**Guided pneumatic slide, 3/4 in bore, 3 in stroke**

**Who and why**
- Small machine shops, automation labs and technical colleges build pick-and-place stations from our catalogue.
- They need a straight push that carries a tool without letting it turn.

**Performance**
- Stroke 76.2 mm; users can shorten the outward end with a hex key.
- Thrust 196 N at 6.9 bar, before friction; supply up to 8.3 bar.
- Payload 4.5 kg at the tool face, at up to 350 mm/s, stopping at its own ends without outside shock absorbers.
- Droop at the tool face, fully out with payload: 0.25 mm at most.
- Life: 5 million cycles.

**Size and mass**
- Retracted, without fittings: within 120 mm wide, 250 mm long and 35 mm high.
- Mass up to 1.6 kg.

**Fits with**
- A flat base that may run on under the whole slide: two 1/4-20 screws from below, 38.1 mm apart, and two 3/16 in dowels 44.45 mm apart, on a line 7.5 mm from the screws.
- Tools with the same pattern, drilled for #10-32 screws.
- Two slides must join at right angles without an adapter.
- Air fittings: 1/8 NPT to ASME B1.20.1. Hoses must not move with the tool.
- Users must be able to add end-of-travel switches later.

**Surroundings**
- Indoors, horizontal travel, workshop dust, filtered air.

**Volume and cost**
- 1,200 a year.
- Factory cost up to $150 each; tooling up to $10,000 in all.

---

## What the slide has to withstand

- **Carrying.** 4.5 kg is 44 N at the tool face, worst when fully out.
- **Pushing.** The 19.05 mm bore has 285 mm² of piston. At 0.69 MPa that gives 196 N, and at 0.83 MPa 236 N.
- **Stopping.** I expect about 0.72 kg of moving parts. With the payload, ½ × 5.2 × 0.35² = 0.32 J must go into the stops at each end.
- **Lasting.** 5 million cycles of 152 mm is 762 km of sliding.

## Keeping it under 35 mm high and 1.6 kg

Everything lies in one plane: a cylinder in the middle and a guide shaft on each side, 69.85 mm apart. An H-shaped block stands still. Its web holds the cylinder and its legs guide the shafts, which travel with a tool plate. Both ports stay on fixed parts, so the hoses never move.

| Choice | Taken | Alternative | Why it loses |
|---|---|---|---|
| Guide position | Shafts beside the cylinder, 31 mm high | Miniature rail above it | A 13 mm carriage on a 22 mm cylinder uses all 35 mm before any body or plate |
| Cylinder | Separate tube, held in the web | Bore cut in a longer block | At the cylinder's 158 mm length the block weighs about 0.92 kg, against 0.48 kg for block and shell; the slide passes 1.8 kg |
| Block material | Aluminium, 0.40 kg | Steel | Adds 0.76 kg |
| Guide bearings | Ball bushings | Bronze sleeves | 229 N of total reaction × 0.15 friction takes 34 N of thrust, and wear over 762 km adds to the droop |
| Rod to plate | Floating coupling | Rigid thread | Any offset between cylinder and shafts would load the seals and guides |

The legs set the width. Each has a 22.2 mm bushing bore, with 4.8 mm of wall to the slot and 6.0 mm to the side face, and 0.7 mm less at the grooves. The slot is 38.1 mm wide, which leaves 8.7 mm beside the tube for switches.

## Droop decides the shafts

Two 31.75 mm bushings in each leg have their centres 56 mm apart. Fully out, the tool face is 117 mm ahead of the front centre.

Each 12.69 mm shaft carries 22 N. Its bending is P·a²(L+a)/3EI = 22 × 117² × 173 / (3 × 205,000 × 1,272) = 0.067 mm. The largest bushing play, 0.025 mm, adds 0.066 mm at the tool. That makes 0.13 mm. With 9.5 mm shafts at the same centres and play, bending alone is 0.21 mm and the total 0.28 mm, over the limit.

Bending stress is only 13 MPa. Hardness matters more, because the balls run on the shaft: C45, induction hardened and ground. A wiper in each bore mouth keeps dust from the balls.

## Stopping outside the cylinder

Clamp collars on the shafts' tails meet urethane bumpers at the rear of the block. Coming back, the plate meets two more at the front. Moving the collars forward shortens the stroke.

I estimate that the bumpers give 0.4 mm. Thrust adds 236 N × 0.4 mm = 0.09 J, so two bumpers share 0.41 J and each peaks near 1.05 kN. I estimate that a collar holds 3.6 kN with 5.5 N·m on its screw. The blow adds at most 1,050 / 20.5 = 51 MPa to each 1/4-20 shaft screw's preload; fatigue is still to be worked out.

The piston stops 1.4 mm short of its own bumper going out. Coming back it stops 2.0 mm short, or 1.7 mm once the coupling's play is taken up. The outer bumpers' give takes 0.4 mm of each gap, so in normal use it strikes neither of them.

## The cylinder and its floating end

The tube is 304, 20.64 mm outside. At 8.3 bar its hoop stress is 0.83 × 19.05 / (2 × 0.79) = 10 MPa. It is almost non-magnetic, so a magnet ring on the piston can work switches strapped outside.

Its ends are rolled into grooves in an aluminium head and cap. That needs no tie rods or tube threads, which helps the cost. A flat on the head meets a flat in the web and keeps the front port upward. A relief in the web makes room for its fitting.

The rod screws into a flanged nut until its point seats, so its length needs no setting. The flange floats 0.75 mm sideways and 0.3 mm along, between two plastic washers.

Speeding up 5.2 kg to 350 mm/s in 10 mm takes 32 N. That leaves 164 N for seals, exhaust pressure and work. The return thrust is 0.69 × 254 = 175 N.

## Metal from bar, one small mould

A casting die for the block would take most or all of the $10,000, and the bores, seats and threads would still be machined. The metal pieces therefore come from bar and tube. The only mould is for the bumper, at 4,800 a year.

| Piece | Material | Process | What it asks of the shape |
|---|---|---|---|
| Block | aluminium 6061-T6 | milled, line-bored, hard anodised | straight bores through each leg, 5 mm slot corners |
| Tool plate | aluminium 6061-T6 | milled, hard anodised | both shaft seats bored in one set-up |
| Guide shafts | steel C45 | turned, tapped, hardened, ground | one plain diameter |
| Bumpers | TPU | injection moulded | a hollow spigot that gives as its bead is stripped |
| Bearing spacers | aluminium 6061-T6 | turned from tube | plain ring |
| Cylinder tube | stainless steel 304 | faced, honed, rolled | a wall thin enough to roll |
| Head, rear cap, piston | aluminium 6061-T6 | turned; flats milled on head and cap | features mostly round |
| Piston rod | stainless steel 304 | turned, ground, staked | ductile tail |
| Coupling housing, floating nut | free-cutting steel 11SMnPb30 | milled; turned; both zinc plated | open pocket, plain flange |

Bushings, collars, rings, seals, wipers, washers, the bronze rod sleeve, magnet, hexagon nuts and screws are bought. There are no cables.

## Putting it together and taking it apart

1. Build the cylinder: seal and sleeve into the head, rod in from the front, piston screwed on and staked, seals fitted, tube and cap on, both ends rolled.
2. Load each leg with rings, bushings and spacer, then wipers and bumpers.
3. Seat the cylinder and tighten its nose nut through the front window.
4. Screw the coupling onto the rod and lock it.
5. Feed the shafts, already on the plate, through the bushings. Tighten them with the plate at the block. Their seats have 0.04 mm of play, so they settle to the block's pitch.
6. Fix the coupling from the tool face, then set the collars.

For service the cylinder comes out whole. Its rolled ends don't open, so worn piston seals mean a new cylinder.

## Check against the brief

- **Stroke 76.2 mm, adjustable:** met, 76.2 mm from collar to bumper; a 9/64 in hex key frees the collars.
- **Thrust 196 N:** met, before friction.
- **Payload at 350 mm/s:** to be tested; bumper squeeze and collar grip are estimates.
- **Droop 0.25 mm:** 0.13 mm calculated, without the slide's own weight or the give of the balls and joints; to be tested.
- **5 million cycles:** to be tested.
- **Size:** met, 104 × 223 × 31 mm.
- **Mass 1.6 kg:** met by calculation, about 1.4 kg.
- **8.3 bar:** tube stress is low; the rolled joints are to be tested for leaks and pull.
- **Base pattern:** met, with 1/4-20 threads 38.1 mm apart and 3/16 in dowel holes 44.45 mm apart, 7.5 mm off their line. The plate clears a continuous base by 0.5 mm, or 0.37 mm after the calculated droop. Collar screw heads reach 15.9 mm from a shaft axis that is 15.5 mm up, so over such a base they must be turned upward. The left one is still drawn turned down.
- **Tool pattern:** met, at the same spacings with #10-32 threads.
- **Joining two slides:** met. The plate's corner holes match the 85.7 × 21.6 mm pattern in each side of the block. The second slide's underside then lies level with the first one's, so the base must end short of it; whether it can is a question for the buyer.
- **1/8 NPT, still hoses:** met. Head and cap stand still, each threaded 7 mm deep for the 6.9 mm that a fitting takes.
- **Switches:** magnet and room provided; switching to be tested.
- **Dust:** wipers fitted; to be tested.
- **$150 and $10,000:** not costed; pieces and mould must be priced before release. Bar stock, rolled tube ends, stock bearings and a single mould serve them.

Still open:
- There is no brake, so the slide moves freely without air. I must ask the buyer whether a load has to hold.
- If a user sets the collars back past the full stroke, the front piston bumper stops the payload, and the rod takes an estimated pull of 1.1 kN. That puts 102 MPa in the rod's 3.7 mm neck and about 18 MPa on a plastic washer, which is close to its limit. The neck's notch raises its stress further. The shafts need a stop that keeps the collars within the stroke.
- The nose nut engages only 0.3 diameters. It carries 236 N of air load besides its preload, for which a torque must be set.
- The gaps at plate and collars close on fingers. The user's machine must guard them, which the buyer has yet to agree.

design.py (build123d, millimetres) builds the pieces and their assembly, and ends with product, the parts list, where each made piece names the folder of its shop programs. Its other words: bodies: what moves as one, the first standing still; joins: how the copies of a body hold; joints: a tree, each at 0 in the pose drawn; loose: taken away before the rest moves; flexible: thin and springy; stops: copies that meet at the end of a range; order: each copy with the way it comes from, and how far; show: about six seconds of the product at work; stands: false if it is held, hung or bolted down; mounted: what a wall, door or bench holds; set: formed after fitting; carries: the load of its use; yearly: how many are made in a year; spec: the ratings, loads, sizes and flows of such a product; drives: what moves each axis; tools: tool points with their payload.

FILE: design.py
"""Guided pneumatic slide, 3/4 in bore and 3 in stroke, retracted.

x runs across, y along the travel from the block's rear face to the tool plate, z up from the underside.
"""
import math
from collections import namedtuple

from build123d import *


INCH = 25.4
BORE = 3 / 4 * INCH
STROKE = 3 * INCH
EDGE = 0.3  # broken edges
LEAD = 0.5  # lead-in chamfers
END_PLAY = 0.3  # of the bushings between their rings, and of the coupling's flange

# Threads: major diameter, pitch, tap drill
Thread = namedtuple("Thread", "name d pitch drill")
UNC_6 = Thread("#6-32 UNC", 0.138 * INCH, INCH / 32, 2.7)
UNC_8 = Thread("#8-32 UNC", 0.164 * INCH, INCH / 32, 3.4)
UNF_10 = Thread("#10-32 UNF", 0.19 * INCH, INCH / 32, 4.1)
UNC_QUARTER = Thread("1/4-20 UNC", INCH / 4, INCH / 20, 5.1)
UNF_QUARTER = Thread("1/4-28 UNF", INCH / 4, INCH / 28, 5.5)
UNF_NOSE = Thread("5/8-18 UNF", 5 / 8 * INCH, INCH / 18, 14.5)

# Ports: 1/8-27 NPT, ASME B1.20.1, with the gauge plane at the mouth
NPT_PITCH, NPT_TAPER = INCH / 27, 1 / 16
NPT_PITCH_D, NPT_HEIGHT = 0.3736 * INCH, 0.026 * INCH  # E1; the standard allows a height of 0.025 to 0.0296 in
NPT_MAJOR, NPT_MINOR = NPT_PITCH_D + NPT_HEIGHT, NPT_PITCH_D - NPT_HEIGHT
HAND_TIGHT_L = 0.1615 * INCH  # L1; three turns of the spanner take a fitting on to 6.92
PORT_THREAD_L, FRONT_PORT_DEPTH, REAR_PORT_DEPTH = 7, 7.8, 8.5  # full thread, and the flat floors under its run-out

# Socket head cap screws, ASME B18.3, with their clearance holes and counterbores
Screw = namedtuple("Screw", "thread length head key clear cbore")
SHAFT_SCREW = Screw(UNC_QUARTER, 3 / 4 * INCH, 3 / 8 * INCH, 3 / 16 * INCH, 6.8, 13 / 32 * INCH)
COUPLING_SCREW = Screw(UNC_8, 3 / 4 * INCH, 0.27 * INCH, 9 / 64 * INCH, 4.5, 7.5)
COLLAR_SCREW = COUPLING_SCREW._replace(length=INCH / 2)
HEAD_SINK = 0.5  # heads lie below the tool face

# Block
BLOCK_W, BLOCK_L, BLOCK_T = 104, 4 * INCH, 31
AXIS_Z = BLOCK_T / 2
SHAFT_PITCH = 2.75 * INCH
SLOT_W, SLOT_L, WINDOW_W = 1.5 * INCH, 54, 31
WEB_T, WEB_R = 17.5, 5
RELIEF_D, RELIEF_REACH, RELIEF_DEPTH = INCH, 5, 5  # room for the fitting in the front port
HEAD_SEAT_D, HEAD_SEAT_DEPTH = 15 / 16 * INCH, 5.5
SEAT_FLAT_PLAY, SEAT_CORNER_R = 0.15, 7.25  # the seat's flat clocks the cylinder, port upward
NOSE_HOLE_D = 16
BOLT_PITCH, BOLT_Y = 1.5 * INCH, 62.5
BOLT_CBORE_D, BOLT_CBORE_DEPTH = 3 / 8 * INCH, 5.5  # for #10 socket head screws
BOLT_THREAD_L = INCH / 2  # 1/4-20 from below
DOWEL_D, DOWEL_DEPTH = 3 / 16 * INCH, 6  # for 3/16 in dowel pins
DOWEL_PITCH, DOWEL_OFFSET = 1.75 * INCH, 7.5
SIDE_SPAN, SIDE_ROWS = 3.375 * INCH, 21.6  # #6-32 pattern in each side, which the corner holes of another slide's plate match
SIDE_THREAD_L, SIDE_DRILL_L = 6.5, 8

# Guides
SHAFT_D, SHAFT_L, SHAFT_END_R = INCH / 2, 8.25 * INCH, 0.8
SHAFT_THREAD_L, SHAFT_DRILL_L = 16, 20
GROUND_D = 0.4995 * INCH  # class L linear shafting, 0.4990 to 0.4995 in, for the ball bushings
BUSHING_D, BUSHING_L = 7 / 8 * INCH, 1.25 * INCH  # 1/2 in linear ball bushing
RING_T, RING_GROOVE_D, RING_GROOVE_W = 1.1, 23.6, 1.2  # 7/8 in internal retaining ring
BEAD_DEPTH, RING_DEPTH = 1.2, 5.8  # from the leg's end to the like grooves of the bumper's bead and the ring
SPACER_D, SPACER_BORE = 22, 5 / 8 * INCH
SPACER_L = BLOCK_L - 2 * (RING_DEPTH + RING_T + BUSHING_L) - END_PLAY
BUMPER_D, BUMPER_T, BUMPER_BORE = 1.125 * INCH, 2.4, 13.5
BUMPER_SPIGOT_D, BUMPER_SPIGOT_BORE, BUMPER_SPIGOT_L = 22.1, 19.5, BEAD_DEPTH + RING_GROOVE_W
BEAD_D, BEAD_BACK, BEAD_CREST = 23.2, 0.2, 0.25
WIPER_T, WIPER_SQUEEZE = INCH / 8, 0.8  # on the diameter, at rim and lip

# Stop collar, a stock size
COLLAR_D, COLLAR_W = 1.125 * INCH, 13 / 32 * INCH
COLLAR_SLIT, COLLAR_HINGE_R = 1.3, 9.7
COLLAR_RING_D, COLLAR_RING_DEPTH = 20.7, 0.25
COLLAR_SCREW_X, COLLAR_SEAT_Y = 10, 4.8
LEFT_SLIT_ANGLE, RIGHT_SLIT_ANGLE = -71, 22

# Tool plate
PLATE_W, PLATE_H, PLATE_T = 4 * INCH, 30, 5 / 8 * INCH
SHAFT_SEAT_D, SHAFT_SEAT_DEPTH = SHAFT_D + 0.03, 2.5  # the shafts settle to the block's pitch before they are tightened
PLATE_BOLT_UP = 3  # the block's bolt and dowel pattern, repeated in the tool face
PLATE_PAIR_PITCH, PLATE_PAIR_DOWN = 1.25 * INCH, 7.5
PLATE_THREAD_L, PLATE_DRILL_L = 9.5, 12
CORNER_CBORE_D, CORNER_CBORE_DEPTH = INCH / 4, 5.5  # for #6-32 x 5/8 in socket head screws into another slide's side

# Floating coupling
HOUSING_W, HOUSING_T, HOUSING_R, HOUSING_CHAMFER = 26, 9.5, 2, 1.2
HOUSING_SCREW_AT = 9  # on the diagonal
POCKET_D, NECK_HOLE_D = 17.5, INCH / 2
FLANGE_D, FLANGE_T = 16, 4
STEM_D, STEM_L, STEM_FLATS, STEM_FLAT_L = 11, 11, 3 / 8 * INCH, 6
STEM_THREAD_L, STEM_DRILL_L = 9.5, 11  # the rod's point seats on the hole's flat floor
CUSHION_D, CUSHION_BORE, CUSHION_T = 17, 12, 0.8
POCKET_DEPTH = FLANGE_T + 2 * CUSHION_T + END_PLAY
JAM_NUT_AF, JAM_NUT_T = 7 / 16 * INCH, 5 / 32 * INCH

# Cylinder: tube and the spigot that both ends share
TUBE_D, TUBE_L = 13 / 16 * INCH, 113.5
ROLL_DEPTH, ROLL_FLAT, ROLL_L = 0.5, 1.5, 2.5
SEAL_LEAD, SEAL_LEAD_ANGLE = 0.3, 15  # a side: the cones begin clear of the O-rings and of the rod seal's lips
SEAL_LEAD_L = SEAL_LEAD / math.tan(math.radians(SEAL_LEAD_ANGLE))
SPIGOT_D, SPIGOT_L = BORE - 0.04, 7
ORING_BORE, ORING_CORD = 17, 1
ORING_GROOVE_D, ORING_GROOVE_W, ORING_AT = 17.45, 1.5, 4  # squeezes the cord by 20%
PISTON_BUMPER_D, PISTON_BUMPER_BORE, PISTON_BUMPER_T = 5 / 8 * INCH, 3 / 8 * INCH, 3 / 32 * INCH
RECESS_D, RECESS_DEPTH = 16, 1.2  # seat of the piston bumper

# Cylinder head and rear cap
HEAD_D, HEAD_L = 7 / 8 * INCH, 18
HEAD_FLAT_AT, HEAD_FLAT_L = 10.2, 6  # from the axis, opposite the port
NOSE_L, NOSE_THREAD_L = 18, 8
NOSE_NUT_AF, NOSE_NUT_T = 3 / 4 * INCH, 3 / 16 * INCH
PORT_BACK = 8.7  # from the shoulder to the front port
PASSAGE_D = 7.4  # round the rod
SLEEVE_D, SLEEVE_L, SLEEVE_PRESS = 7 / 16 * INCH, INCH / 2, 0.045  # in a reamed seat
SLEEVE_BORE = 0.252 * INCH  # as sold; the press closes it by 0.02
ROD_SEAL_D, ROD_SEAL_T, GLAND_L = 3 / 8 * INCH, 3 / 32 * INCH, 2.8
CAP_D, CAP_L, CAP_FLATS, CAP_FLAT_L = TUBE_D, 8.7, 5 / 8 * INCH, 6
CAP_FACE_D, CAP_CHAMFER_L = 18.8, 1.6
CAP_RING_D, CAP_RING_RAMP = CAP_D - 2 * EDGE, 1  # a fine ring, which bevels the shoulders of the flats
CAP_PASSAGE_D = 4.5
PLUG_D, PLUG_T = 15, 0.8
PLUG_DIMPLE_D, PLUG_PIP_D, PLUG_DIMPLE_DEPTH = 1.6, 0.8, 0.1
PLUG_STEM_D, PLUG_STEM_L, PLUG_WALL = NPT_MINOR + 0.4, 5.5, 0.8

# Piston and rod
PISTON_D, PISTON_L, PISTON_LAND = BORE - 0.2, 17.5, 1.5
CUP_BORE, CUP_T, CUP_GROOVE_W = INCH / 2, INCH / 8, 3.6
MAGNET_D, MAGNET_BORE, MAGNET_W, MAGNET_SPLIT = 18.5, 15, 4, 0.5
MAGNET_GROOVE_W = MAGNET_W + 0.2
PISTON_PILOT_L = 5
ROD_SIZE = INCH / 4
ROD_D = ROD_SIZE - 0.03
ROD_L = 148.5  # shoulder to point: at the stroke's ends the piston stays 2 and 1.4 off its bumpers
ROD_POINT_D, ROD_POINT_L, ROD_THREAD_L = 5, 3.5, INCH / 2
ROD_FLATS, ROD_FLAT_L = 7 / 32 * INCH, 5  # behind the thread, outside the nose
ROD_THREAD_END, ROD_THREAD_LEAD = ROD_L - ROD_POINT_L, (UNF_QUARTER.d - ROD_POINT_D) / 2
ROD_THREAD_START = ROD_THREAD_END - ROD_THREAD_L
STUD_RELIEF_D, STUD_RELIEF_W, STUD_RELIEF_R = 3.7, 1.5, 0.5  # behind the #10-32 stud
STAKE_D, STAKE_T, STAKE_TAIL_D = 6, 1, UNF_10.d - 2 * LEAD  # orbit-formed head and the tail it comes from
STAKE_ROOM_D, STAKE_ROOM_DEPTH = 8, 2.5
STUD_L = PISTON_L - PISTON_PILOT_L - STAKE_ROOM_DEPTH
STAKE_TAIL_L = STAKE_T * (STAKE_D / STAKE_TAIL_D) ** 2

# Labels, left blank
LABEL_T = 0.1
BLOCK_LABEL_W, BLOCK_LABEL_L, BLOCK_LABEL_X, BLOCK_LABEL_Y = INCH, 53.5, -36, 32.5
TUBE_LABEL_L, TUBE_LABEL_ANGLE, TUBE_LABEL_Y = 39.5, 102, -2

# Stations along the travel
SHAFT_X = SHAFT_PITCH / 2
WEB_FRONT_Y = SLOT_L + WEB_T
SHOULDER_Y = SLOT_L + HEAD_SEAT_DEPTH
PORT_Y, PORT_Z = SHOULDER_Y - PORT_BACK, AXIS_Z + HEAD_D / 2
TUBE_FRONT_Y = SHOULDER_Y - HEAD_L
TUBE_REAR_Y = TUBE_FRONT_Y - TUBE_L
CAP_FACE_Y = TUBE_REAR_Y - CAP_L
PLATE_Y = BLOCK_L + BUMPER_T
TOOL_FACE_Y = PLATE_Y + PLATE_T
COLLAR_Y = -BUMPER_T - STROKE - COLLAR_W / 2
FLANGE_Y = PLATE_Y - CUSHION_T
STEM_END_Y = FLANGE_Y - FLANGE_T - STEM_L
ROD_Y = STEM_END_Y + STEM_DRILL_L - ROD_L
PISTON_Y = ROD_Y + PISTON_PILOT_L - PISTON_L

# Hole patterns: x and y on the block, across and up on the plate
BOLTS = [(side * BOLT_PITCH / 2, BOLT_Y) for side in (-1, 1)]
DOWELS = [(side * DOWEL_PITCH / 2, BOLT_Y - DOWEL_OFFSET) for side in (-1, 1)]
SIDE_HOLES = [(k * SIDE_SPAN / 2, row * SIDE_ROWS / 2) for row in (-1, 1) for k in (row, 0, -row)]
SHAFT_HOLES = [(-SHAFT_X, 0), (SHAFT_X, 0)]
COUPLING_HOLES = [(side * HOUSING_SCREW_AT, side * HOUSING_SCREW_AT) for side in (-1, 1)]
PLATE_DOWELS = [(x, PLATE_BOLT_UP + DOWEL_OFFSET) for x, _ in DOWELS]
PLATE_TAPPED = [(x, PLATE_BOLT_UP) for x, _ in BOLTS] + [(side * PLATE_PAIR_PITCH / 2, -PLATE_PAIR_DOWN) for side in (1, -1)]
PLATE_CORNERS = [hole for hole in SIDE_HOLES if hole[0]]

ON_BASE = (Align.CENTER, Align.CENTER, Align.MIN)
HANGING = (Align.CENTER, Align.CENTER, Align.MAX)


def half_section(*corners):
    """The sketch of a turned outline through (diameter, z) corners, to be revolved about Z."""
    with BuildSketch(Plane.XZ, mode=Mode.PRIVATE) as section:
        with BuildLine():
            Polyline(*[(d / 2, z) for d, z in corners], close=True)
        make_face()
    return section.sketch


def groove(d, z, width):
    """The section of an outside groove down to diameter d, from z upward."""
    return half_section((d, z), (2 * BORE, z), (2 * BORE, z + width), (d, z + width))


def rim(part, d, z):
    """The round edges of diameter d at height z."""
    return part.edges().filter_by(GeomType.CIRCLE).filter_by(
        lambda edge: abs(2 * edge.radius - d) < 1e-3 and abs(edge.arc_center.Z - z) < 1e-3)


def spigot_outline(z, way):
    """Corners of a cylinder end's spigot, from its flange at z to the recess in its face."""
    rolled = BORE - 2 * ROLL_DEPTH
    steps = [(rolled, 0), (rolled, ROLL_FLAT), (SPIGOT_D, ROLL_L), (SPIGOT_D, ORING_AT), (ORING_GROOVE_D, ORING_AT),
             (ORING_GROOVE_D, ORING_AT + ORING_GROOVE_W), (SPIGOT_D, ORING_AT + ORING_GROOVE_W),
             (SPIGOT_D, SPIGOT_L - LEAD), (SPIGOT_D - 2 * LEAD, SPIGOT_L), (RECESS_D + 2 * EDGE, SPIGOT_L),
             (RECESS_D, SPIGOT_L - EDGE), (RECESS_D, SPIGOT_L - RECESS_DEPTH), (0, SPIGOT_L - RECESS_DEPTH)]
    return [(d, z + way * along) for d, along in steps]


def tapered(d, depth):
    """What a diameter of the pipe thread, d at the mouth, has come to at that depth."""
    return d - NPT_TAPER * depth


def port_section(depth):
    """A 1/8 NPT port from its mouth at z = 0 upward: the thread at its major diameter, then the plain run-out."""
    return half_section((0, 0), (NPT_MAJOR, 0), (tapered(NPT_MAJOR, PORT_THREAD_L), PORT_THREAD_L),
                        (tapered(NPT_MINOR, PORT_THREAD_L), PORT_THREAD_L), (tapered(NPT_MINOR, depth), depth), (0, depth))


def seal_lead(d, z, way):
    """The section of the cone that leads a seal into a bore of diameter d, from its mouth at z."""
    return half_section((0, z), (d + 2 * SEAL_LEAD, z), (d, z + way * SEAL_LEAD_L), (0, z + way * SEAL_LEAD_L))


# Made pieces

def make_block():
    """The H block. Origin: the middle of the rear face's lower edge."""
    with BuildPart() as block:
        with BuildSketch():
            Rectangle(BLOCK_W, BLOCK_L, align=(Align.CENTER, Align.MIN))
            RectangleRounded(SLOT_W, 2 * SLOT_L, WEB_R, mode=Mode.SUBTRACT)
            with Locations((0, BLOCK_L)):
                RectangleRounded(WINDOW_W, 2 * (BLOCK_L - WEB_FRONT_Y), WEB_R, mode=Mode.SUBTRACT)
        extrude(amount=BLOCK_T)
        chamfer(block.edges().filter_by(Plane.XY), EDGE)

        # Relief for the port fitting
        with BuildSketch(Plane.XY.offset(BLOCK_T)):
            with Locations((0, SLOT_L + RELIEF_REACH - RELIEF_D / 2)):
                Circle(RELIEF_D / 2)
        extrude(amount=-RELIEF_DEPTH, mode=Mode.SUBTRACT)

        # Bushing bores; each end has a lead-in, a groove for the bumper's bead and one for the ring
        for y, outward in ((0, -1), (BLOCK_L, 1)):
            end = Plane((0, y, AXIS_Z), x_dir=(1, 0, 0), z_dir=(0, outward, 0))
            with Locations(end), Locations(*SHAFT_HOLES):
                CounterSinkHole(BUSHING_D / 2, BUSHING_D / 2 + LEAD, BLOCK_L, 90)
            with BuildSketch(end.offset(-BEAD_DEPTH), end.offset(-RING_DEPTH)):
                with Locations(*SHAFT_HOLES):
                    Circle(RING_GROOVE_D / 2)
            extrude(amount=-RING_GROOVE_W, mode=Mode.SUBTRACT)

        # Seat of the cylinder in the web, with a flat below
        web = Plane((0, SLOT_L, AXIS_Z), x_dir=(1, 0, 0), z_dir=(0, -1, 0))
        with BuildSketch(web) as seat:
            Circle(HEAD_SEAT_D / 2)
            with Locations((0, -HEAD_FLAT_AT - SEAT_FLAT_PLAY)):
                Rectangle(HEAD_SEAT_D, HEAD_SEAT_D, align=(Align.CENTER, Align.MAX), mode=Mode.SUBTRACT)
            fillet(seat.vertices().group_by(Axis.Y)[0], SEAT_CORNER_R)
        extrude(amount=-HEAD_SEAT_DEPTH, mode=Mode.SUBTRACT)
        with Locations(web.offset(-HEAD_SEAT_DEPTH)):
            CounterSinkHole(NOSE_HOLE_D / 2, NOSE_HOLE_D / 2 + LEAD, WEB_T, 118)

        # Mounting holes
        with Locations(Plane.XY.offset(BLOCK_T)), Locations(*BOLTS):
            CounterBoreHole(UNC_QUARTER.drill / 2, BOLT_CBORE_D / 2, BOLT_CBORE_DEPTH)
        with Locations(*BOLTS):
            Hole(UNC_QUARTER.d / 2, BOLT_THREAD_L)
        with Locations(*DOWELS):
            Hole(DOWEL_D / 2, DOWEL_DEPTH)
        for side in (-1, 1):
            flank = Plane((side * BLOCK_W / 2, BLOCK_L / 2, AXIS_Z), x_dir=(0, 1, 0), z_dir=(side, 0, 0))
            with Locations(flank), Locations(*SIDE_HOLES):
                CounterBoreHole(UNC_6.drill / 2, UNC_6.d / 2, SIDE_THREAD_L, SIDE_DRILL_L)
    return block.part


def make_tool_plate():
    """Origin: the middle of the tool face; z runs to the back, y is up."""
    with BuildPart() as plate:
        with BuildSketch():
            Rectangle(PLATE_W, PLATE_H)
        extrude(amount=PLATE_T)
        chamfer(plate.edges().filter_by(Plane.XY), EDGE)

        # Back: seats of the shafts, and the counterbored corner holes
        with Locations(Plane.XY.offset(PLATE_T)):
            with Locations(*SHAFT_HOLES):
                Hole(SHAFT_SEAT_D / 2, SHAFT_SEAT_DEPTH)
            with Locations(*PLATE_CORNERS):
                CounterBoreHole(UNF_10.d / 2, CORNER_CBORE_D / 2, CORNER_CBORE_DEPTH)
        chamfer(rim(plate, SHAFT_SEAT_D, PLATE_T), EDGE)

        # Tool face: screws of the shafts and the coupling, and the user's pattern
        for screw, holes in ((SHAFT_SCREW, SHAFT_HOLES), (COUPLING_SCREW, COUPLING_HOLES)):
            with Locations(*holes):
                Hole(screw.clear / 2)
                Hole(screw.cbore / 2, screw.thread.d + HEAD_SINK)
        with Locations(*PLATE_TAPPED):
            Hole(UNF_10.drill / 2, PLATE_DRILL_L)
            Hole(UNF_10.d / 2, PLATE_THREAD_L)
        with Locations(*PLATE_DOWELS):
            Hole(DOWEL_D / 2, DOWEL_DEPTH)
    return plate.part


def make_guide_shaft():
    """Origin: the tapped front end."""
    with BuildPart() as shaft:
        Cylinder(GROUND_D / 2, SHAFT_L, align=ON_BASE)
        chamfer(rim(shaft, GROUND_D, 0), LEAD)
        fillet(rim(shaft, GROUND_D, SHAFT_L), SHAFT_END_R)
        Hole(UNC_QUARTER.drill / 2, SHAFT_DRILL_L)
        Hole(UNC_QUARTER.d / 2, SHAFT_THREAD_L)
    return shaft.part


def make_bumper():
    """Urethane stop washer; the bead on its spigot snaps into the bore. Origin: the face that lies on the block."""
    crest = -BEAD_DEPTH - BEAD_BACK
    with BuildPart() as bumper:
        Cylinder(BUMPER_D / 2, BUMPER_T, align=ON_BASE)
        Hole(BUMPER_BORE / 2)
        spigot = half_section((BUMPER_SPIGOT_BORE, 0), (BUMPER_SPIGOT_D, 0), (BUMPER_SPIGOT_D, -BEAD_DEPTH), (BEAD_D, crest),
                              (BEAD_D, crest - BEAD_CREST), (BUMPER_SPIGOT_D, -BUMPER_SPIGOT_L), (BUMPER_SPIGOT_BORE, -BUMPER_SPIGOT_L))
        revolve(spigot, Axis.Z)
        fillet(rim(bumper, BUMPER_D, BUMPER_T) + rim(bumper, BUMPER_BORE, BUMPER_T), EDGE)
    return bumper.part


def make_bearing_spacer():
    with BuildPart() as spacer:
        Cylinder(SPACER_D / 2, SPACER_L, align=ON_BASE)
        chamfer(spacer.edges().filter_by(GeomType.CIRCLE), LEAD)
        Hole(SPACER_BORE / 2)
    return spacer.part


def make_cylinder_tube(rolled=ROLL_DEPTH):
    """Both ends are rolled into the grooves of head and cap. Origin: the rear end."""
    stations = [(2 * rolled, 0), (2 * rolled, ROLL_FLAT), (0, ROLL_L),
                (0, TUBE_L - ROLL_L), (2 * rolled, TUBE_L - ROLL_FLAT), (2 * rolled, TUBE_L)]
    with BuildPart() as tube:
        wall = half_section(*[(TUBE_D - less, z) for less, z in stations], *[(BORE - less, z) for less, z in stations[::-1]])
        revolve(wall, Axis.Z)
        for z, way in ((0, 1), (TUBE_L, -1)):
            revolve(seal_lead(BORE - 2 * rolled, z, way), Axis.Z, mode=Mode.SUBTRACT)
    return tube.part


def make_cylinder_head():
    """Origin: the shoulder that seats in the web; z runs along the nose, the port points to -y."""
    with BuildPart() as head:
        outline = half_section((0, NOSE_L), (UNF_NOSE.d, NOSE_L), (UNF_NOSE.d, 0), (HEAD_D, 0), (HEAD_D, -HEAD_L),
                               *spigot_outline(-HEAD_L, -1))
        revolve(outline, Axis.Z)
        chamfer(rim(head, UNF_NOSE.d, NOSE_L), 2 * LEAD)
        chamfer(rim(head, HEAD_D, 0) + rim(head, HEAD_D, -HEAD_L), EDGE)

        # Bronze sleeve, rod seal, and the air passage round the rod
        with Locations((0, 0, NOSE_L)):
            CounterBoreHole(PASSAGE_D / 2, ROD_SEAL_D / 2, SLEEVE_L + GLAND_L)
            CounterSinkHole(SLEEVE_D / 2, SLEEVE_D / 2 + EDGE, SLEEVE_L, 90)
        revolve(seal_lead(ROD_SEAL_D, NOSE_L - SLEEVE_L, -1), Axis.Z, mode=Mode.SUBTRACT)

        # Flat that clocks the head in the web, with its lead-in
        with BuildSketch(Plane.YZ):
            Polygon((HEAD_FLAT_AT - EDGE, 0), (HEAD_FLAT_AT, -EDGE), (HEAD_FLAT_AT, -HEAD_FLAT_L),
                    (HEAD_D, -HEAD_FLAT_L), (HEAD_D, 0), align=None)
        extrude(amount=HEAD_D / 2, both=True, mode=Mode.SUBTRACT)

        # Front port, 1/8 NPT; its floor opens into the passage, and stops any fitting short of the rod
        mouth = Plane((0, -HEAD_D / 2, -PORT_BACK), x_dir=(1, 0, 0), z_dir=(0, 1, 0))
        revolve(mouth * port_section(FRONT_PORT_DEPTH), Axis(mouth.origin, mouth.z_dir), mode=Mode.SUBTRACT)
    return head.part


def make_rear_cap():
    """Origin: the port's face; z runs into the cylinder."""
    with BuildPart() as cap:
        outline = half_section((0, 0), (CAP_FACE_D, 0), (CAP_D, CAP_CHAMFER_L), (CAP_D, CAP_FLAT_L - CAP_RING_RAMP),
                               (CAP_RING_D, CAP_FLAT_L), (CAP_D, CAP_FLAT_L + EDGE), (CAP_D, CAP_L), *spigot_outline(CAP_L, 1))
        revolve(outline, Axis.Z)
        chamfer(rim(cap, CAP_D, CAP_L), EDGE)

        # Rear port, 1/8 NPT
        Hole(CAP_PASSAGE_D / 2)
        revolve(port_section(REAR_PORT_DEPTH), Axis.Z, mode=Mode.SUBTRACT)

        # Flats for a 5/8 in spanner
        with BuildSketch():
            Rectangle(2 * CAP_D, 2 * CAP_D)
            Rectangle(CAP_FLATS, 2 * CAP_D, mode=Mode.SUBTRACT)
        extrude(amount=CAP_FLAT_L, mode=Mode.SUBTRACT)
    return cap.part


PISTON_GROOVES = [(CUP_BORE, PISTON_LAND, CUP_GROOVE_W),
                  (MAGNET_BORE, (PISTON_L - MAGNET_GROOVE_W) / 2, MAGNET_GROOVE_W),
                  (CUP_BORE, PISTON_L - PISTON_LAND - CUP_GROOVE_W, CUP_GROOVE_W)]


def make_piston():
    """Origin: the rear face."""
    with BuildPart() as piston:
        Cylinder(PISTON_D / 2, PISTON_L, align=ON_BASE)
        chamfer(piston.edges().filter_by(GeomType.CIRCLE), LEAD)
        for d, z, width in PISTON_GROOVES:
            revolve(groove(d, z, width), Axis.Z, mode=Mode.SUBTRACT)
        with Locations((0, 0, PISTON_L)):
            Hole(UNF_10.d / 2)
            CounterSinkHole(ROD_SIZE / 2, ROD_SIZE / 2 + EDGE, PISTON_PILOT_L, 90)
        Hole(STAKE_ROOM_D / 2, STAKE_ROOM_DEPTH)
    return piston.part


def make_piston_rod(staked=True):
    """Its tail is staked behind the piston. Origin: the shoulder that seats in the piston."""
    with BuildPart() as rod:
        # The cone at the shoulder opens the rod seal from its heel
        revolve(half_section((0, 0), (ROD_D - 2 * SEAL_LEAD, 0), (ROD_D, SEAL_LEAD_L), (ROD_D, ROD_THREAD_START),
                             (UNF_QUARTER.d, ROD_THREAD_START), (UNF_QUARTER.d, ROD_THREAD_END - ROD_THREAD_LEAD),
                             (ROD_POINT_D, ROD_THREAD_END), (ROD_POINT_D, ROD_L), (0, ROD_L)), Axis.Z)
        chamfer(rim(rod, ROD_POINT_D, ROD_L), EDGE)

        # Flats for a 7/32 in spanner
        with BuildSketch(Plane.XY.offset(ROD_THREAD_START)):
            Rectangle(2 * ROD_D, 2 * ROD_D)
            Rectangle(ROD_FLATS, 2 * ROD_D, mode=Mode.SUBTRACT)
        extrude(amount=-ROD_FLAT_L, mode=Mode.SUBTRACT)

        # Stud for the piston, with a rounded relief
        Cylinder(UNF_10.d / 2, STUD_L, align=HANGING)
        revolve(groove(STUD_RELIEF_D, -STUD_RELIEF_W, STUD_RELIEF_W), Axis.Z, mode=Mode.SUBTRACT)
        fillet(rim(rod, STUD_RELIEF_D, 0) + rim(rod, STUD_RELIEF_D, -STUD_RELIEF_W), STUD_RELIEF_R)
        chamfer(rim(rod, UNF_10.d, -STUD_L), LEAD)
        tail_d, tail_l = (STAKE_D, STAKE_T) if staked else (STAKE_TAIL_D, STAKE_TAIL_L)
        with Locations((0, 0, -STUD_L)):
            Cylinder(tail_d / 2, tail_l, align=HANGING)
    return rod.part


def make_coupling_housing():
    """Origin: the middle of the face that lies on the plate."""
    with BuildPart() as housing:
        with BuildSketch():
            RectangleRounded(HOUSING_W, HOUSING_W, HOUSING_R)
        extrude(amount=HOUSING_T)
        chamfer(housing.edges().group_by(Axis.Z)[-1], HOUSING_CHAMFER)
        Hole(NECK_HOLE_D / 2)
        Hole(POCKET_D / 2, POCKET_DEPTH)
        chamfer(rim(housing, POCKET_D, 0) + rim(housing, NECK_HOLE_D, HOUSING_T), EDGE)
        with Locations(*COUPLING_HOLES):
            Hole(UNC_8.d / 2)
    return housing.part


def make_floating_nut():
    """Origin: the flange's front face."""
    length = FLANGE_T + STEM_L
    with BuildPart() as nut:
        Cylinder(FLANGE_D / 2, FLANGE_T, align=ON_BASE)
        Cylinder(STEM_D / 2, length, align=ON_BASE)
        chamfer(rim(nut, FLANGE_D, 0) + rim(nut, FLANGE_D, FLANGE_T) + rim(nut, STEM_D, length), EDGE)
        with Locations((0, 0, length)):
            CounterBoreHole(UNF_QUARTER.drill / 2, UNF_QUARTER.d / 2, STEM_THREAD_L, STEM_DRILL_L)

        # Flats for a 3/8 in spanner
        with BuildSketch(Plane.XY.offset(length)):
            Rectangle(2 * STEM_D, 2 * STEM_D)
            Rectangle(STEM_FLATS, 2 * STEM_D, mode=Mode.SUBTRACT)
        extrude(amount=-STEM_FLAT_L, mode=Mode.SUBTRACT)
    return nut.part


# Bought pieces

def cap_screw(screw):
    """Origin: under the head; the shank points to -z."""
    d = screw.thread.d
    with BuildPart() as bolt:
        Cylinder(screw.head / 2, d, align=ON_BASE)
        Cylinder(d / 2, screw.length, align=HANGING)
        chamfer(rim(bolt, screw.head, d) + rim(bolt, d, -screw.length), LEAD)
        with BuildSketch(Plane.XY.offset(d)):
            RegularPolygon(screw.key / 2, 6, major_radius=False)
        extrude(amount=-0.55 * d, mode=Mode.SUBTRACT)
    return bolt.part


def hex_nut(thread, flats, thickness):
    """Stands on z = 0, its corners chamfered at 30 degrees."""
    corners = flats / math.cos(math.radians(30))
    rise = (corners - flats) / 2 * math.tan(math.radians(30))
    with BuildPart() as nut:
        revolve(half_section((thread.d, 0), (flats - 0.2, 0), (corners + 0.2, rise), (corners + 0.2, thickness - rise),
                             (flats - 0.2, thickness), (thread.d, thickness)), Axis.Z)
        with BuildSketch():
            RegularPolygon(flats / 2, 6, major_radius=False)
        extrude(amount=thickness, mode=Mode.INTERSECT)
    return nut.part


def u_cup(inner, outer, height):
    """Lip seal with its heel on z = 0."""
    wall = outer - inner
    flare, lip = 0.14 * wall, 0.3 * wall  # the lips are drawn free, standing into the walls that squeeze them
    with BuildPart() as cup:
        revolve(half_section((inner, 0), (outer, 0), (outer, height / 3), (outer + flare, height), (outer + flare - lip, height),
                             (outer - lip, height / 2), (inner + lip, height / 2), (inner - flare + lip, height),
                             (inner - flare, height), (inner, height / 3)), Axis.Z)
    return cup.part


def plain_ring(outer, inner, length):
    with BuildPart() as ring:
        Cylinder(outer / 2, length, align=ON_BASE)
        Hole(inner / 2)
    return ring.part


def make_stop_collar():
    """One-piece clamp collar about its middle: the slit points to +x, the screw comes from +y."""
    with BuildPart() as collar:
        with BuildSketch():
            Circle(COLLAR_D / 2)
            Circle(SHAFT_D / 2, mode=Mode.SUBTRACT)
        extrude(amount=COLLAR_W / 2, both=True)
        chamfer(collar.edges().filter_by(GeomType.CIRCLE), LEAD)

        # A fine V ring in each face
        for side in (-1, 1):
            face, floor = side * COLLAR_W / 2, side * (COLLAR_W / 2 - COLLAR_RING_DEPTH)
            ring = half_section((COLLAR_RING_D - 2 * COLLAR_RING_DEPTH, face), (COLLAR_RING_D, floor),
                                (COLLAR_RING_D + 2 * COLLAR_RING_DEPTH, face))
            revolve(ring, Axis.Z, mode=Mode.SUBTRACT)

        # Screw: counterbored and clear above the slit, tapped below it
        with Locations(Plane((COLLAR_SCREW_X, COLLAR_D / 2, 0), z_dir=(0, 1, 0))):
            CounterBoreHole(COLLAR_SCREW.clear / 2, COLLAR_SCREW.cbore / 2, COLLAR_D / 2 - COLLAR_SEAT_Y, COLLAR_D / 2)
            Hole(UNC_8.d / 2, COLLAR_D)

        # The slit runs on into the far wall, which is the hinge
        with BuildSketch():
            with Locations((-COLLAR_HINGE_R, 0)):
                Rectangle(COLLAR_D, COLLAR_SLIT, align=(Align.MIN, Align.CENTER))
        extrude(amount=COLLAR_W, both=True, mode=Mode.SUBTRACT)
    return collar.part


def make_shaft_screw():
    return cap_screw(SHAFT_SCREW)


def make_coupling_screw():
    return cap_screw(COUPLING_SCREW)


def make_collar_screw():
    return cap_screw(COLLAR_SCREW)


def make_nose_nut():
    return hex_nut(UNF_NOSE, NOSE_NUT_AF, NOSE_NUT_T)


def make_jam_nut():
    return hex_nut(UNF_QUARTER, JAM_NUT_AF, JAM_NUT_T)


def make_piston_seal():
    return u_cup(CUP_BORE, BORE, CUP_T)


def make_rod_seal():
    return u_cup(ROD_SIZE, ROD_SEAL_D, ROD_SEAL_T)


def make_magnet_ring():
    """Split, so that it bends open and goes into its groove without being stretched."""
    with BuildPart() as ring:
        add(plain_ring(MAGNET_D, MAGNET_BORE, MAGNET_W))
        Box(MAGNET_D, MAGNET_SPLIT, MAGNET_W, align=(Align.MIN, Align.CENTER, Align.MIN), mode=Mode.SUBTRACT)
    return ring.part


def make_cushion_washer():
    return plain_ring(CUSHION_D, CUSHION_BORE, CUSHION_T)


def make_piston_bumper():
    return plain_ring(PISTON_BUMPER_D, PISTON_BUMPER_BORE, PISTON_BUMPER_T)


def make_tube_o_ring():
    with BuildPart() as ring:
        Torus((ORING_BORE + ORING_CORD) / 2, ORING_CORD / 2)
    return ring.part


def make_rod_bushing():
    """Oil-filled bronze sleeve, made oversize for its press fit."""
    with BuildPart() as sleeve:
        Cylinder((SLEEVE_D + SLEEVE_PRESS) / 2, SLEEVE_L, align=ON_BASE)
        Hole(SLEEVE_BORE / 2)
        chamfer(sleeve.edges().filter_by(GeomType.CIRCLE), EDGE)
    return sleeve.part


def make_ball_bushing():
    """Shell with its two ring grooves and the seals' recesses."""
    groove_d, groove_w, groove_span, seal_d = 20.85, 1.2, 24.5, 18
    with BuildPart() as bushing:
        Cylinder((BUSHING_D - 0.01) / 2, BUSHING_L, align=ON_BASE)
        chamfer(bushing.edges().filter_by(GeomType.CIRCLE), EDGE)
        Hole(SHAFT_D / 2)
        for z in ((BUSHING_L - groove_span) / 2, (BUSHING_L + groove_span) / 2 - groove_w):
            revolve(groove(groove_d, z, groove_w), Axis.Z, mode=Mode.SUBTRACT)
        with Locations((0, 0, 0), (0, 0, BUSHING_L)):
            Hole(seal_d / 2, LEAD)
    return bushing.part


def make_retaining_ring():
    """Tapered internal ring as it sits in its groove, with two eyes for the pliers."""
    bore, offset, gap, eye_d, eye_r, eye_angle = 20.2, 0.45, 4, 3.4, 9.9, 22
    with BuildPart() as ring:
        with BuildSketch():
            Circle(RING_GROOVE_D / 2)
            with Locations((offset, 0)):
                Circle(bore / 2, mode=Mode.SUBTRACT)
            Rectangle(RING_GROOVE_D, gap + eye_d, align=(Align.MIN, Align.CENTER), mode=Mode.SUBTRACT)
            with PolarLocations(eye_r, 2, -eye_angle, 4 * eye_angle):
                Circle(eye_d / 2)
                Circle(0.8, mode=Mode.SUBTRACT)
        extrude(amount=RING_T)
    return ring.part


def make_wiper():
    """Its heel stands on z = 0, on the retaining ring; its lip points to +z, away from the bushing."""
    outer, lip = BUSHING_D + WIPER_SQUEEZE, SHAFT_D - WIPER_SQUEEZE  # both are drawn free, not as squeezed
    with BuildPart() as wiper:
        revolve(half_section((SHAFT_D + 1.3, 0), (BUSHING_D, 0), (outer, WIPER_T - EDGE), (outer, WIPER_T), (outer - 4, WIPER_T),
                             (lip + 4, WIPER_T / 2), (lip + 1.2, WIPER_T), (lip, WIPER_T - EDGE)), Axis.Z)
    return wiper.part


def make_port_plug():
    """Push-in shipping plug; its hollow stem grips the thread's crests. Origin: under the flange."""
    with BuildPart() as plug:
        Cylinder(PLUG_D / 2, PLUG_T, align=ON_BASE)
        fillet(rim(plug, PLUG_D, PLUG_T), EDGE)
        tip_d = tapered(PLUG_STEM_D, PLUG_STEM_L)
        Cone(tip_d / 2, PLUG_STEM_D / 2, PLUG_STEM_L, align=HANGING)
        chamfer(rim(plug, tip_d, -PLUG_STEM_L), EDGE)
        Cylinder(tip_d / 2 - PLUG_WALL, PLUG_STEM_L, align=HANGING, mode=Mode.SUBTRACT)

        # The gate's pip, in its dimple
        with BuildSketch(Plane.XY.offset(PLUG_T)):
            Circle(PLUG_DIMPLE_D / 2)
            Circle(PLUG_PIP_D / 2, mode=Mode.SUBTRACT)
        extrude(amount=-PLUG_DIMPLE_DEPTH, mode=Mode.SUBTRACT)
    return plug.part


def make_block_label():
    with BuildPart() as label:
        with BuildSketch():
            RectangleRounded(BLOCK_LABEL_W, BLOCK_LABEL_L, 0.8)
        extrude(amount=LABEL_T)
    return label.part


def make_tube_label():
    """Wrapped on the tube, from +x round toward +y."""
    with BuildPart() as label:
        film = half_section((TUBE_D, 0), (TUBE_D + 2 * LABEL_T, 0), (TUBE_D + 2 * LABEL_T, TUBE_LABEL_L), (TUBE_D, TUBE_LABEL_L))
        revolve(film, Axis.Z, TUBE_LABEL_ANGLE)
    return label.part


# Placing

def forward(y, x=0, up=0, turn=0):
    """On a line along the travel, with the piece's z toward the tool plate."""
    return Location((x, y, AXIS_Z + up), (-90, 0, turn))


def rearward(y, x=0, up=0, turn=0):
    """On a line along the travel, with the piece's z away from the tool plate."""
    return Location((x, y, AXIS_Z + up), (90, 0, turn))


LEGS = (-SHAFT_X, SHAFT_X)


def leg_ends(depth):
    """The four bore mouths, so far inside, z outward: both rear ones, then both front ones."""
    return [rearward(depth, x) for x in LEGS] + [forward(BLOCK_L - depth, x) for x in LEGS]

COLLARS = [forward(COLLAR_Y, -SHAFT_X, turn=-LEFT_SLIT_ANGLE), rearward(COLLAR_Y, SHAFT_X, turn=RIGHT_SLIT_ANGLE)]
COLLAR_SEAT = Location((COLLAR_SCREW_X, COLLAR_SEAT_Y, 0), (-90, 0, 0))
ORING_MID = ORING_AT + ORING_GROOVE_W / 2
RECESS_FLOOR = SPIGOT_L - RECESS_DEPTH
CUP_HEEL = PISTON_LAND + CUP_GROOVE_W

if __name__ == "__main__":
    guide_shaft, stop_collar, bumper, wiper = make_guide_shaft(), make_stop_collar(), make_bumper(), make_wiper()
    ball_bushing, bearing_spacer, retaining_ring = make_ball_bushing(), make_bearing_spacer(), make_retaining_ring()
    piston_seal, tube_o_ring, cushion_washer, port_plug = make_piston_seal(), make_tube_o_ring(), make_cushion_washer(), make_port_plug()
    shaft_screw, coupling_screw, collar_screw = make_shaft_screw(), make_coupling_screw(), make_collar_screw()
    piston_bumper = make_piston_bumper()
    assembly = Compound(children=[
        Location((0, 0, 0)) * make_block(),  # Block-1
        *[place * ball_bushing for place in leg_ends(RING_DEPTH + RING_T + BUSHING_L)],  # Ball bushing
        *[forward((BLOCK_L - SPACER_L) / 2, x) * bearing_spacer for x in LEGS],  # Bearing spacer
        *[place * retaining_ring for place in leg_ends(RING_DEPTH + RING_T)],  # Retaining ring
        *[place * bumper for place in leg_ends(0)],  # Bumper
        *[place * wiper for place in leg_ends(RING_DEPTH)],  # Wiper
        forward(SHOULDER_Y) * make_cylinder_head(),  # Cylinder head-1
        forward(SHOULDER_Y + NOSE_L - SLEEVE_L) * make_rod_bushing(),  # Rod bushing-1
        rearward(SHOULDER_Y + NOSE_L - SLEEVE_L) * make_rod_seal(),  # Rod seal-1
        forward(TUBE_REAR_Y) * make_cylinder_tube(),  # Cylinder tube-1
        forward(CAP_FACE_Y) * make_rear_cap(),  # Rear cap-1
        forward(TUBE_FRONT_Y - ORING_MID) * tube_o_ring,  # Tube O-ring-1
        forward(TUBE_REAR_Y + ORING_MID) * tube_o_ring,  # Tube O-ring-2
        rearward(TUBE_FRONT_Y - RECESS_FLOOR) * piston_bumper,  # Piston bumper-1
        forward(TUBE_REAR_Y + RECESS_FLOOR) * piston_bumper,  # Piston bumper-2
        forward(WEB_FRONT_Y) * make_nose_nut(),  # Nose nut-1
        forward(PISTON_Y) * make_piston(),  # Piston-1
        rearward(PISTON_Y + CUP_HEEL) * piston_seal,  # Piston seal-1
        forward(PISTON_Y + PISTON_L - CUP_HEEL) * piston_seal,  # Piston seal-2
        forward(PISTON_Y + (PISTON_L - MAGNET_W) / 2) * make_magnet_ring(),  # Magnet ring-1
        forward(ROD_Y) * make_piston_rod(),  # Piston rod-1
        rearward(STEM_END_Y) * make_jam_nut(),  # Jam nut-1
        rearward(FLANGE_Y) * make_floating_nut(),  # Floating nut-1
        rearward(FLANGE_Y - FLANGE_T) * cushion_washer,  # Cushion washer-1
        rearward(PLATE_Y) * cushion_washer,  # Cushion washer-2
        rearward(PLATE_Y) * make_coupling_housing(),  # Coupling housing-1
        rearward(TOOL_FACE_Y) * make_tool_plate(),  # Tool plate-1
        *[forward(TOOL_FACE_Y - UNC_8.d - HEAD_SINK, x, up) * coupling_screw for x, up in COUPLING_HOLES],  # Coupling screw
        *[rearward(PLATE_Y + SHAFT_SEAT_DEPTH, x) * guide_shaft for x in LEGS],  # Guide shaft
        *[forward(TOOL_FACE_Y - UNC_QUARTER.d - HEAD_SINK, x) * shaft_screw for x in LEGS],  # Shaft screw
        *[place * stop_collar for place in COLLARS],  # Stop collar
        *[place * COLLAR_SEAT * collar_screw for place in COLLARS],  # Collar screw
        Location((0, PORT_Y, PORT_Z)) * port_plug,  # Port plug-1
        rearward(CAP_FACE_Y) * port_plug,  # Port plug-2
        Location((BLOCK_LABEL_X, BLOCK_LABEL_Y, BLOCK_T)) * make_block_label(),  # Block label-1
        forward(TUBE_LABEL_Y, turn=-90 - TUBE_LABEL_ANGLE / 2) * make_tube_label(),  # Tube label-1
    ])


def thread(size, male, start, end):
    return {"male": male, "d": size.d, "pitch": size.pitch, "from": [0, 0, start], "to": [0, 0, end]}


def bought_screw(screw, length, option=""):
    return {"bought": f"socket head cap screw {screw.thread.name} x {length} in, ASME B18.3{option}", "material": "alloy steel 42CrMo4",
            "finish": "blackened steel", "threads": [thread(screw.thread, True, 0, -screw.length)]}


def copies(name, *numbers):
    return [f"{name}-{n}" for n in numbers]


def put(names, way, travel):
    return {"put": [names] if isinstance(names, str) else names, "from": way, "travel": travel}


FRONT, REAR, ABOVE = [0, 1, 0], [0, -1, 0], [0, 0, 1]
COLLAR_SCREW_WAYS = [[math.cos(math.radians(a)), 0, math.sin(math.radians(a))] for a in (LEFT_SLIT_ANGLE - 90, RIGHT_SLIT_ANGLE + 90)]
RATED_BAR, MOST_BAR = 6.9, 8.3  # 100 and 120 psi
PISTON_AREA = math.pi * BORE ** 2 / 4
THRUST, PEAK_THRUST = (int(bar / 10 * PISTON_AREA) for bar in (RATED_BAR, MOST_BAR))
PAYLOAD_KG, SPEED = 4.5, 350
STOP_NEWTONS = 1050  # on each collar, as its bumper stops payload and carriage from that speed
TOOL_POINT = [0, TOOL_FACE_Y, AXIS_Z]
ALUMINIUM, STEEL, NITRILE = "aluminium 6061-T6", "free-cutting steel 11SMnPb30", "rubber NBR"
HARD_ANODISED = "#8b8170 hard anodised aluminium"

product = {
    "name": "Guided pneumatic slide, 3/4 in bore, 3 in stroke",
    "yearly": 1200,
    "pieces": {
        "Block": {"folder": "block", "material": ALUMINIUM, "finish": HARD_ANODISED},
        "Tool plate": {"folder": "tool_plate", "material": ALUMINIUM, "finish": HARD_ANODISED},
        "Guide shaft": {"folder": "guide_shaft", "material": "steel C45", "finish": "polished steel"},
        "Bumper": {"folder": "bumper", "material": "TPU", "finish": "black rubber"},
        "Bearing spacer": {"folder": "bearing_spacer", "material": ALUMINIUM, "finish": "aluminium"},
        "Cylinder tube": {"folder": "cylinder_tube", "material": "stainless steel 304", "finish": "stainless steel", "set": True},
        "Cylinder head": {"folder": "cylinder_head", "material": ALUMINIUM, "finish": "aluminium",
                          "threads": [thread(UNF_NOSE, True, NOSE_L, NOSE_L - NOSE_THREAD_L)]},
        "Rear cap": {"folder": "rear_cap", "material": ALUMINIUM, "finish": "aluminium"},
        "Piston": {"folder": "piston", "material": ALUMINIUM, "finish": "aluminium",
                   "threads": [thread(UNF_10, False, STAKE_ROOM_DEPTH, PISTON_L - PISTON_PILOT_L)]},
        "Piston rod": {"folder": "piston_rod", "material": "stainless steel 304", "finish": "stainless steel", "set": True,
                       "threads": [thread(UNF_10, True, -STUD_L, -STUD_RELIEF_W), thread(UNF_QUARTER, True, ROD_THREAD_END, ROD_THREAD_START)]},
        "Coupling housing": {"folder": "coupling_housing", "material": STEEL, "finish": "zinc steel"},
        "Floating nut": {"folder": "floating_nut", "material": STEEL, "finish": "zinc steel",
                         "threads": [thread(UNF_QUARTER, False, FLANGE_T + STEM_L, FLANGE_T + STEM_L - STEM_THREAD_L)]},
        "Stop collar": {"bought": "one-piece clamp shaft collar 1/2 x 1-1/8 x 13/32 in, black oxide, sold with its #8-32 screw",
                        "material": STEEL, "finish": "blackened steel",
                        "threads": [{"male": False, "d": UNC_8.d, "pitch": UNC_8.pitch, "from": [COLLAR_SCREW_X, -COLLAR_SLIT / 2, 0],
                                     "to": [COLLAR_SCREW_X, -math.sqrt(COLLAR_D ** 2 / 4 - COLLAR_SCREW_X ** 2), 0]}]},
        "Ball bushing": {"bought": "linear ball bushing LMB8UU, sealed, 1/2 x 7/8 x 1-1/4 in", "material": "bearing steel 100Cr6",
                         "finish": "steel", "grams": 39},
        "Retaining ring": {"bought": "internal retaining ring (circlip) N5000-87", "material": "spring steel",
                           "finish": "blackened steel", "flexible": True},
        "Wiper": {"bought": "wiper seal for a ball bushing, 1/2 x 7/8 x 1/8 in, NBR", "material": NITRILE, "finish": "black rubber"},
        "Rod bushing": {"bought": "oil-filled bronze sleeve SAE 841, 1/4 x 7/16 x 1/2 in", "material": "sintered bronze", "finish": "bronze"},
        "Rod seal": {"bought": "U-cup seal 1/4 x 3/8 x 3/32 in, NBR", "material": NITRILE, "finish": "black rubber"},
        "Piston seal": {"bought": "U-cup seal 1/2 x 3/4 x 1/8 in, NBR", "material": NITRILE, "finish": "black rubber"},
        "Tube O-ring": {"bought": f"ORING {ORING_BORE}x{ORING_CORD}", "material": NITRILE, "finish": "black rubber"},
        "Magnet ring": {"bought": "split nitrile-bonded ferrite magnet ring for a 3/4 in piston", "material": NITRILE,
                        "finish": "dark brown rubber", "grams": 1.3},
        # With the collars set back past the stroke, a piston bumper stops the payload: 1.1 kN, in 0.8 of the 1.2 that it stands out
        "Piston bumper": {"bought": "urethane bumper washer 3/8 x 5/8 x 3/32 in, 90 Shore A", "material": "TPU", "finish": "#c8b56e rubber"},
        "Cushion washer": {"bought": "polyethylene washer 12 x 17 x 0.8", "material": "HDPE", "finish": "white plastic"},
        # A thin nut, which a socket reaches in the window: it engages 0.3 d, and strips at about 20 kN
        "Nose nut": {"bought": "hexagon panel nut 5/8-18 UNF, 3/4 in across flats", "material": "mild steel S235", "finish": "zinc steel",
                     "threads": [thread(UNF_NOSE, False, 0, NOSE_NUT_T)]},
        "Jam nut": {"bought": "hexagon jam nut 1/4-28 UNF, ASME B18.2.2", "material": "mild steel S235", "finish": "zinc steel",
                    "threads": [thread(UNF_QUARTER, False, 0, JAM_NUT_T)]},
        "Shaft screw": bought_screw(SHAFT_SCREW, "3/4"),
        "Coupling screw": bought_screw(COUPLING_SCREW, "3/4"),
        "Collar screw": bought_screw(COLLAR_SCREW, "1/2", ", with nylon locking patch, comes with the collar"),
        "Port plug": {"bought": "push-in shipping plug for 1/8 NPT", "material": "LDPE", "finish": "#009a68 plastic"},
        "Block label": {"bought": "self-adhesive polyester label", "material": "PET", "finish": "white plastic"},
        "Tube label": {"bought": "self-adhesive silver polyester label", "material": "PET", "finish": "#c9c6c2 plastic", "flexible": True},
    },
    "bodies": {
        "frame": ["Block-1"],
        "carriage": ["Tool plate-1", "Piston-1", "Piston rod-1", "Magnet ring-1", "Jam nut-1", "Floating nut-1", "Coupling housing-1",
                     *[copy for name in ("Guide shaft", "Shaft screw", "Stop collar", "Collar screw", "Coupling screw",
                                         "Cushion washer", "Piston seal") for copy in copies(name, 1, 2)]],
        "front plug": ["Port plug-1"],
        "rear plug": ["Port plug-2"],
    },
    "joins": [
        ["Rod bushing-1", "Cylinder head-1", "press"],
        ["Cylinder tube-1", "Cylinder head-1", "crimp"],
        ["Cylinder tube-1", "Rear cap-1", "crimp"],
        ["Piston bumper-1", "Cylinder head-1", "glue"],
        ["Piston bumper-2", "Rear cap-1", "glue"],
        ["Piston-1", "Piston rod-1", "glue"],  # permanent thread locker, which also seals the joint
        ["Piston rod-1", "Piston-1", "stake"],
        # Nose nut and screws are set with medium thread locker, which a spanner or key still undoes
        ["Nose nut-1", "Cylinder head-1", "glue"],
        *[[f"Shaft screw-{n}", f"Guide shaft-{n}", "glue"] for n in (1, 2)],
        *[[f"Coupling screw-{n}", "Coupling housing-1", "glue"] for n in (1, 2)],
        *[[f"Wiper-{n}", "Block-1", "press"] for n in (1, 2, 3, 4)],
        *[[f"Bumper-{n}", "Block-1", "snap"] for n in (1, 2, 3, 4)],
        # At 5.5 N m on its screw a collar holds 3.6 kN, over three times the blow at the stroke's end.
        # They clamp at any angle: over a base that runs on under them, their screws are turned upward.
        *[[f"Stop collar-{n}", f"Guide shaft-{n}", "clamp"] for n in (1, 2)],
        ["Block label-1", "Block-1", "glue"],
        ["Tube label-1", "Cylinder tube-1", "glue"],
    ],
    "joints": [
        # Moving the collars forward shortens the stroke. The machine that takes the slide guards its closing gaps.
        {"name": "stroke", "type": "slide", "on": "frame", "moves": "carriage", "at": [0, SHOULDER_Y, AXIS_Z], "axis": FRONT, "range": [0, STROKE]},
        # The shipping plugs are pulled right out before the hoses go in, not just lifted
        {"name": "front plug", "type": "slide", "on": "frame", "moves": "front plug", "at": [0, PORT_Y, PORT_Z],
         "axis": ABOVE, "range": [0, 20], "loose": True},
        {"name": "rear plug", "type": "slide", "on": "frame", "moves": "rear plug", "at": [0, CAP_FACE_Y, AXIS_Z],
         "axis": REAR, "range": [0, 20], "loose": True},
    ],
    "stops": [
        *[{"joint": "stroke", "at": 0, "between": ["Tool plate-1", f"Bumper-{n}"]} for n in (3, 4)],
        *[{"joint": "stroke", "at": STROKE, "between": [f"Stop collar-{n}", f"Bumper-{n}"]} for n in (1, 2)],
    ],
    # Supply: air from the user's 5/2 valve. The rear port extends, the front port retracts. Nothing is electric.
    "drives": [{"joint": "stroke", "by": ["Cylinder tube-1", "Piston-1"], "rated": THRUST, "peak": PEAK_THRUST, "speed": SPEED, "brake": False}],
    "tools": [{"on": "Tool plate-1", "at": TOOL_POINT, "payload_kg": PAYLOAD_KG}],
    "order": [
        {"group": "cap", "steps": [
            {"put": ["Rear cap-1"]},
            put("Tube O-ring-2", FRONT, 10),
            put("Piston bumper-2", FRONT, 5)]},
        {"group": "cylinder", "steps": [
            {"put": ["Cylinder head-1"]},
            put("Rod seal-1", FRONT, 20),
            put("Rod bushing-1", FRONT, 20),  # pressed flush with the nose
            put("Tube O-ring-1", REAR, 10),
            put("Piston bumper-1", REAR, 5),
            put("Piston rod-1", FRONT, 145),  # stud first: it clears the seal's lip, and the front thread and flats never reach it
            put("Piston-1", REAR, 25),  # screwed on, with the rod held by its flats, and staked
            put("Piston seal-2", REAR, 20),  # seals and magnet go on over a fitting sleeve
            put("Magnet ring-1", REAR, 15),
            put("Piston seal-1", REAR, 10),
            put("Cylinder tube-1", REAR, 115),  # through a split cone that closes the piston seals' lips
            put("@cap", REAR, 15),  # both ends of the tube are then rolled
            put("Tube label-1", ABOVE, 10)]},
        {"group": "coupling", "steps": [
            {"put": ["Coupling housing-1"]},
            put("Cushion washer-1", FRONT, 10),
            put("Floating nut-1", FRONT, 25),
            put("Cushion washer-2", FRONT, 5)]},
        {"group": "yoke", "steps": [
            {"put": ["Tool plate-1"]},
            put(copies("Guide shaft", 1, 2), REAR, 10),
            put(copies("Shaft screw", 1, 2), FRONT, 30)]},
        {"put": ["Block-1"]},
        put(copies("Retaining ring", 1, 2), REAR, 10),
        put(copies("Ball bushing", 1, 2), FRONT, 100),
        put(copies("Bearing spacer", 1, 2), FRONT, 70),
        put(copies("Ball bushing", 3, 4), FRONT, 40),
        put(copies("Retaining ring", 3, 4), FRONT, 10),
        put(copies("Wiper", 1, 2), REAR, 10),
        put(copies("Wiper", 3, 4), FRONT, 10),
        put(copies("Bumper", 1, 2), REAR, 10),
        put(copies("Bumper", 3, 4), FRONT, 10),
        put("@cylinder", REAR, 100),  # it seats only with its flat down, which holds it while the nut is tightened
        put("Nose nut-1", FRONT, 35),
        put("Jam nut-1", FRONT, 25),
        put("@coupling", FRONT, 25),  # screwed home onto the rod's point, which places the piston, and locked by the jam nut
        put("@yoke", FRONT, 210),  # the shaft screws are tightened with the plate at the block
        put(copies("Coupling screw", 1, 2), FRONT, 25),
        put(copies("Stop collar", 1, 2), REAR, 30),
        *[put(f"Collar screw-{n}", way, 20) for n, way in zip((1, 2), COLLAR_SCREW_WAYS)],
        put("Block label-1", ABOVE, 5),
        put("Port plug-1", ABOVE, 15),
        put("Port plug-2", REAR, 10),
    ],
    "show": [
        {"move": {"front plug": 20, "rear plug": 20}, "seconds": 0.8},
        {"move": {"stroke": STROKE}, "seconds": 1.3},
        {"move": {"stroke": 0}, "seconds": 1.3},
        {"move": {"stroke": STROKE}, "seconds": 1.3},
        {"move": {"stroke": 0}, "seconds": 1.3},
    ],
    "stands": False,
    "mounted": ["Block-1"],
    "carries": [{"on": ["Tool plate-1"], "newtons": round(PAYLOAD_KG * 9.81)}],
    "spec": {
        "size": [BLOCK_W, PLATE_T + SHAFT_L - SHAFT_SEAT_DEPTH, BLOCK_T],
        "grams": 1400,
        "mates": [["Cylinder head-1", "1/8 NPT"], ["Rear cap-1", "1/8 NPT"], ["Block-1", "1/4-20"]],
        "work": [{"drive": "stroke", "by": "fluid", "out": "stroke", "travel": STROKE, "newtons": THRUST, "rated": THRUST}],
        "loads": [{"in": "Cylinder tube-1", "bar": MOST_BAR}, {"joint": "stroke", "newtons": PEAK_THRUST},
                  *[{"on": f"Stop collar-{n}", "newtons": STOP_NEWTONS, "way": REAR} for n in (1, 2)]],
        "flows": [
            {"of": "air", "bar": MOST_BAR, "in": [0, CAP_FACE_Y + PORT_THREAD_L, AXIS_Z],
             "out": [0, PISTON_Y - LEAD, AXIS_Z], "bore": 3},
            {"of": "air", "bar": MOST_BAR, "in": [0, PORT_Y, PORT_Z - PORT_THREAD_L + LEAD],
             "out": [0, 0, AXIS_Z + BORE / 3]},
        ],
    },
}
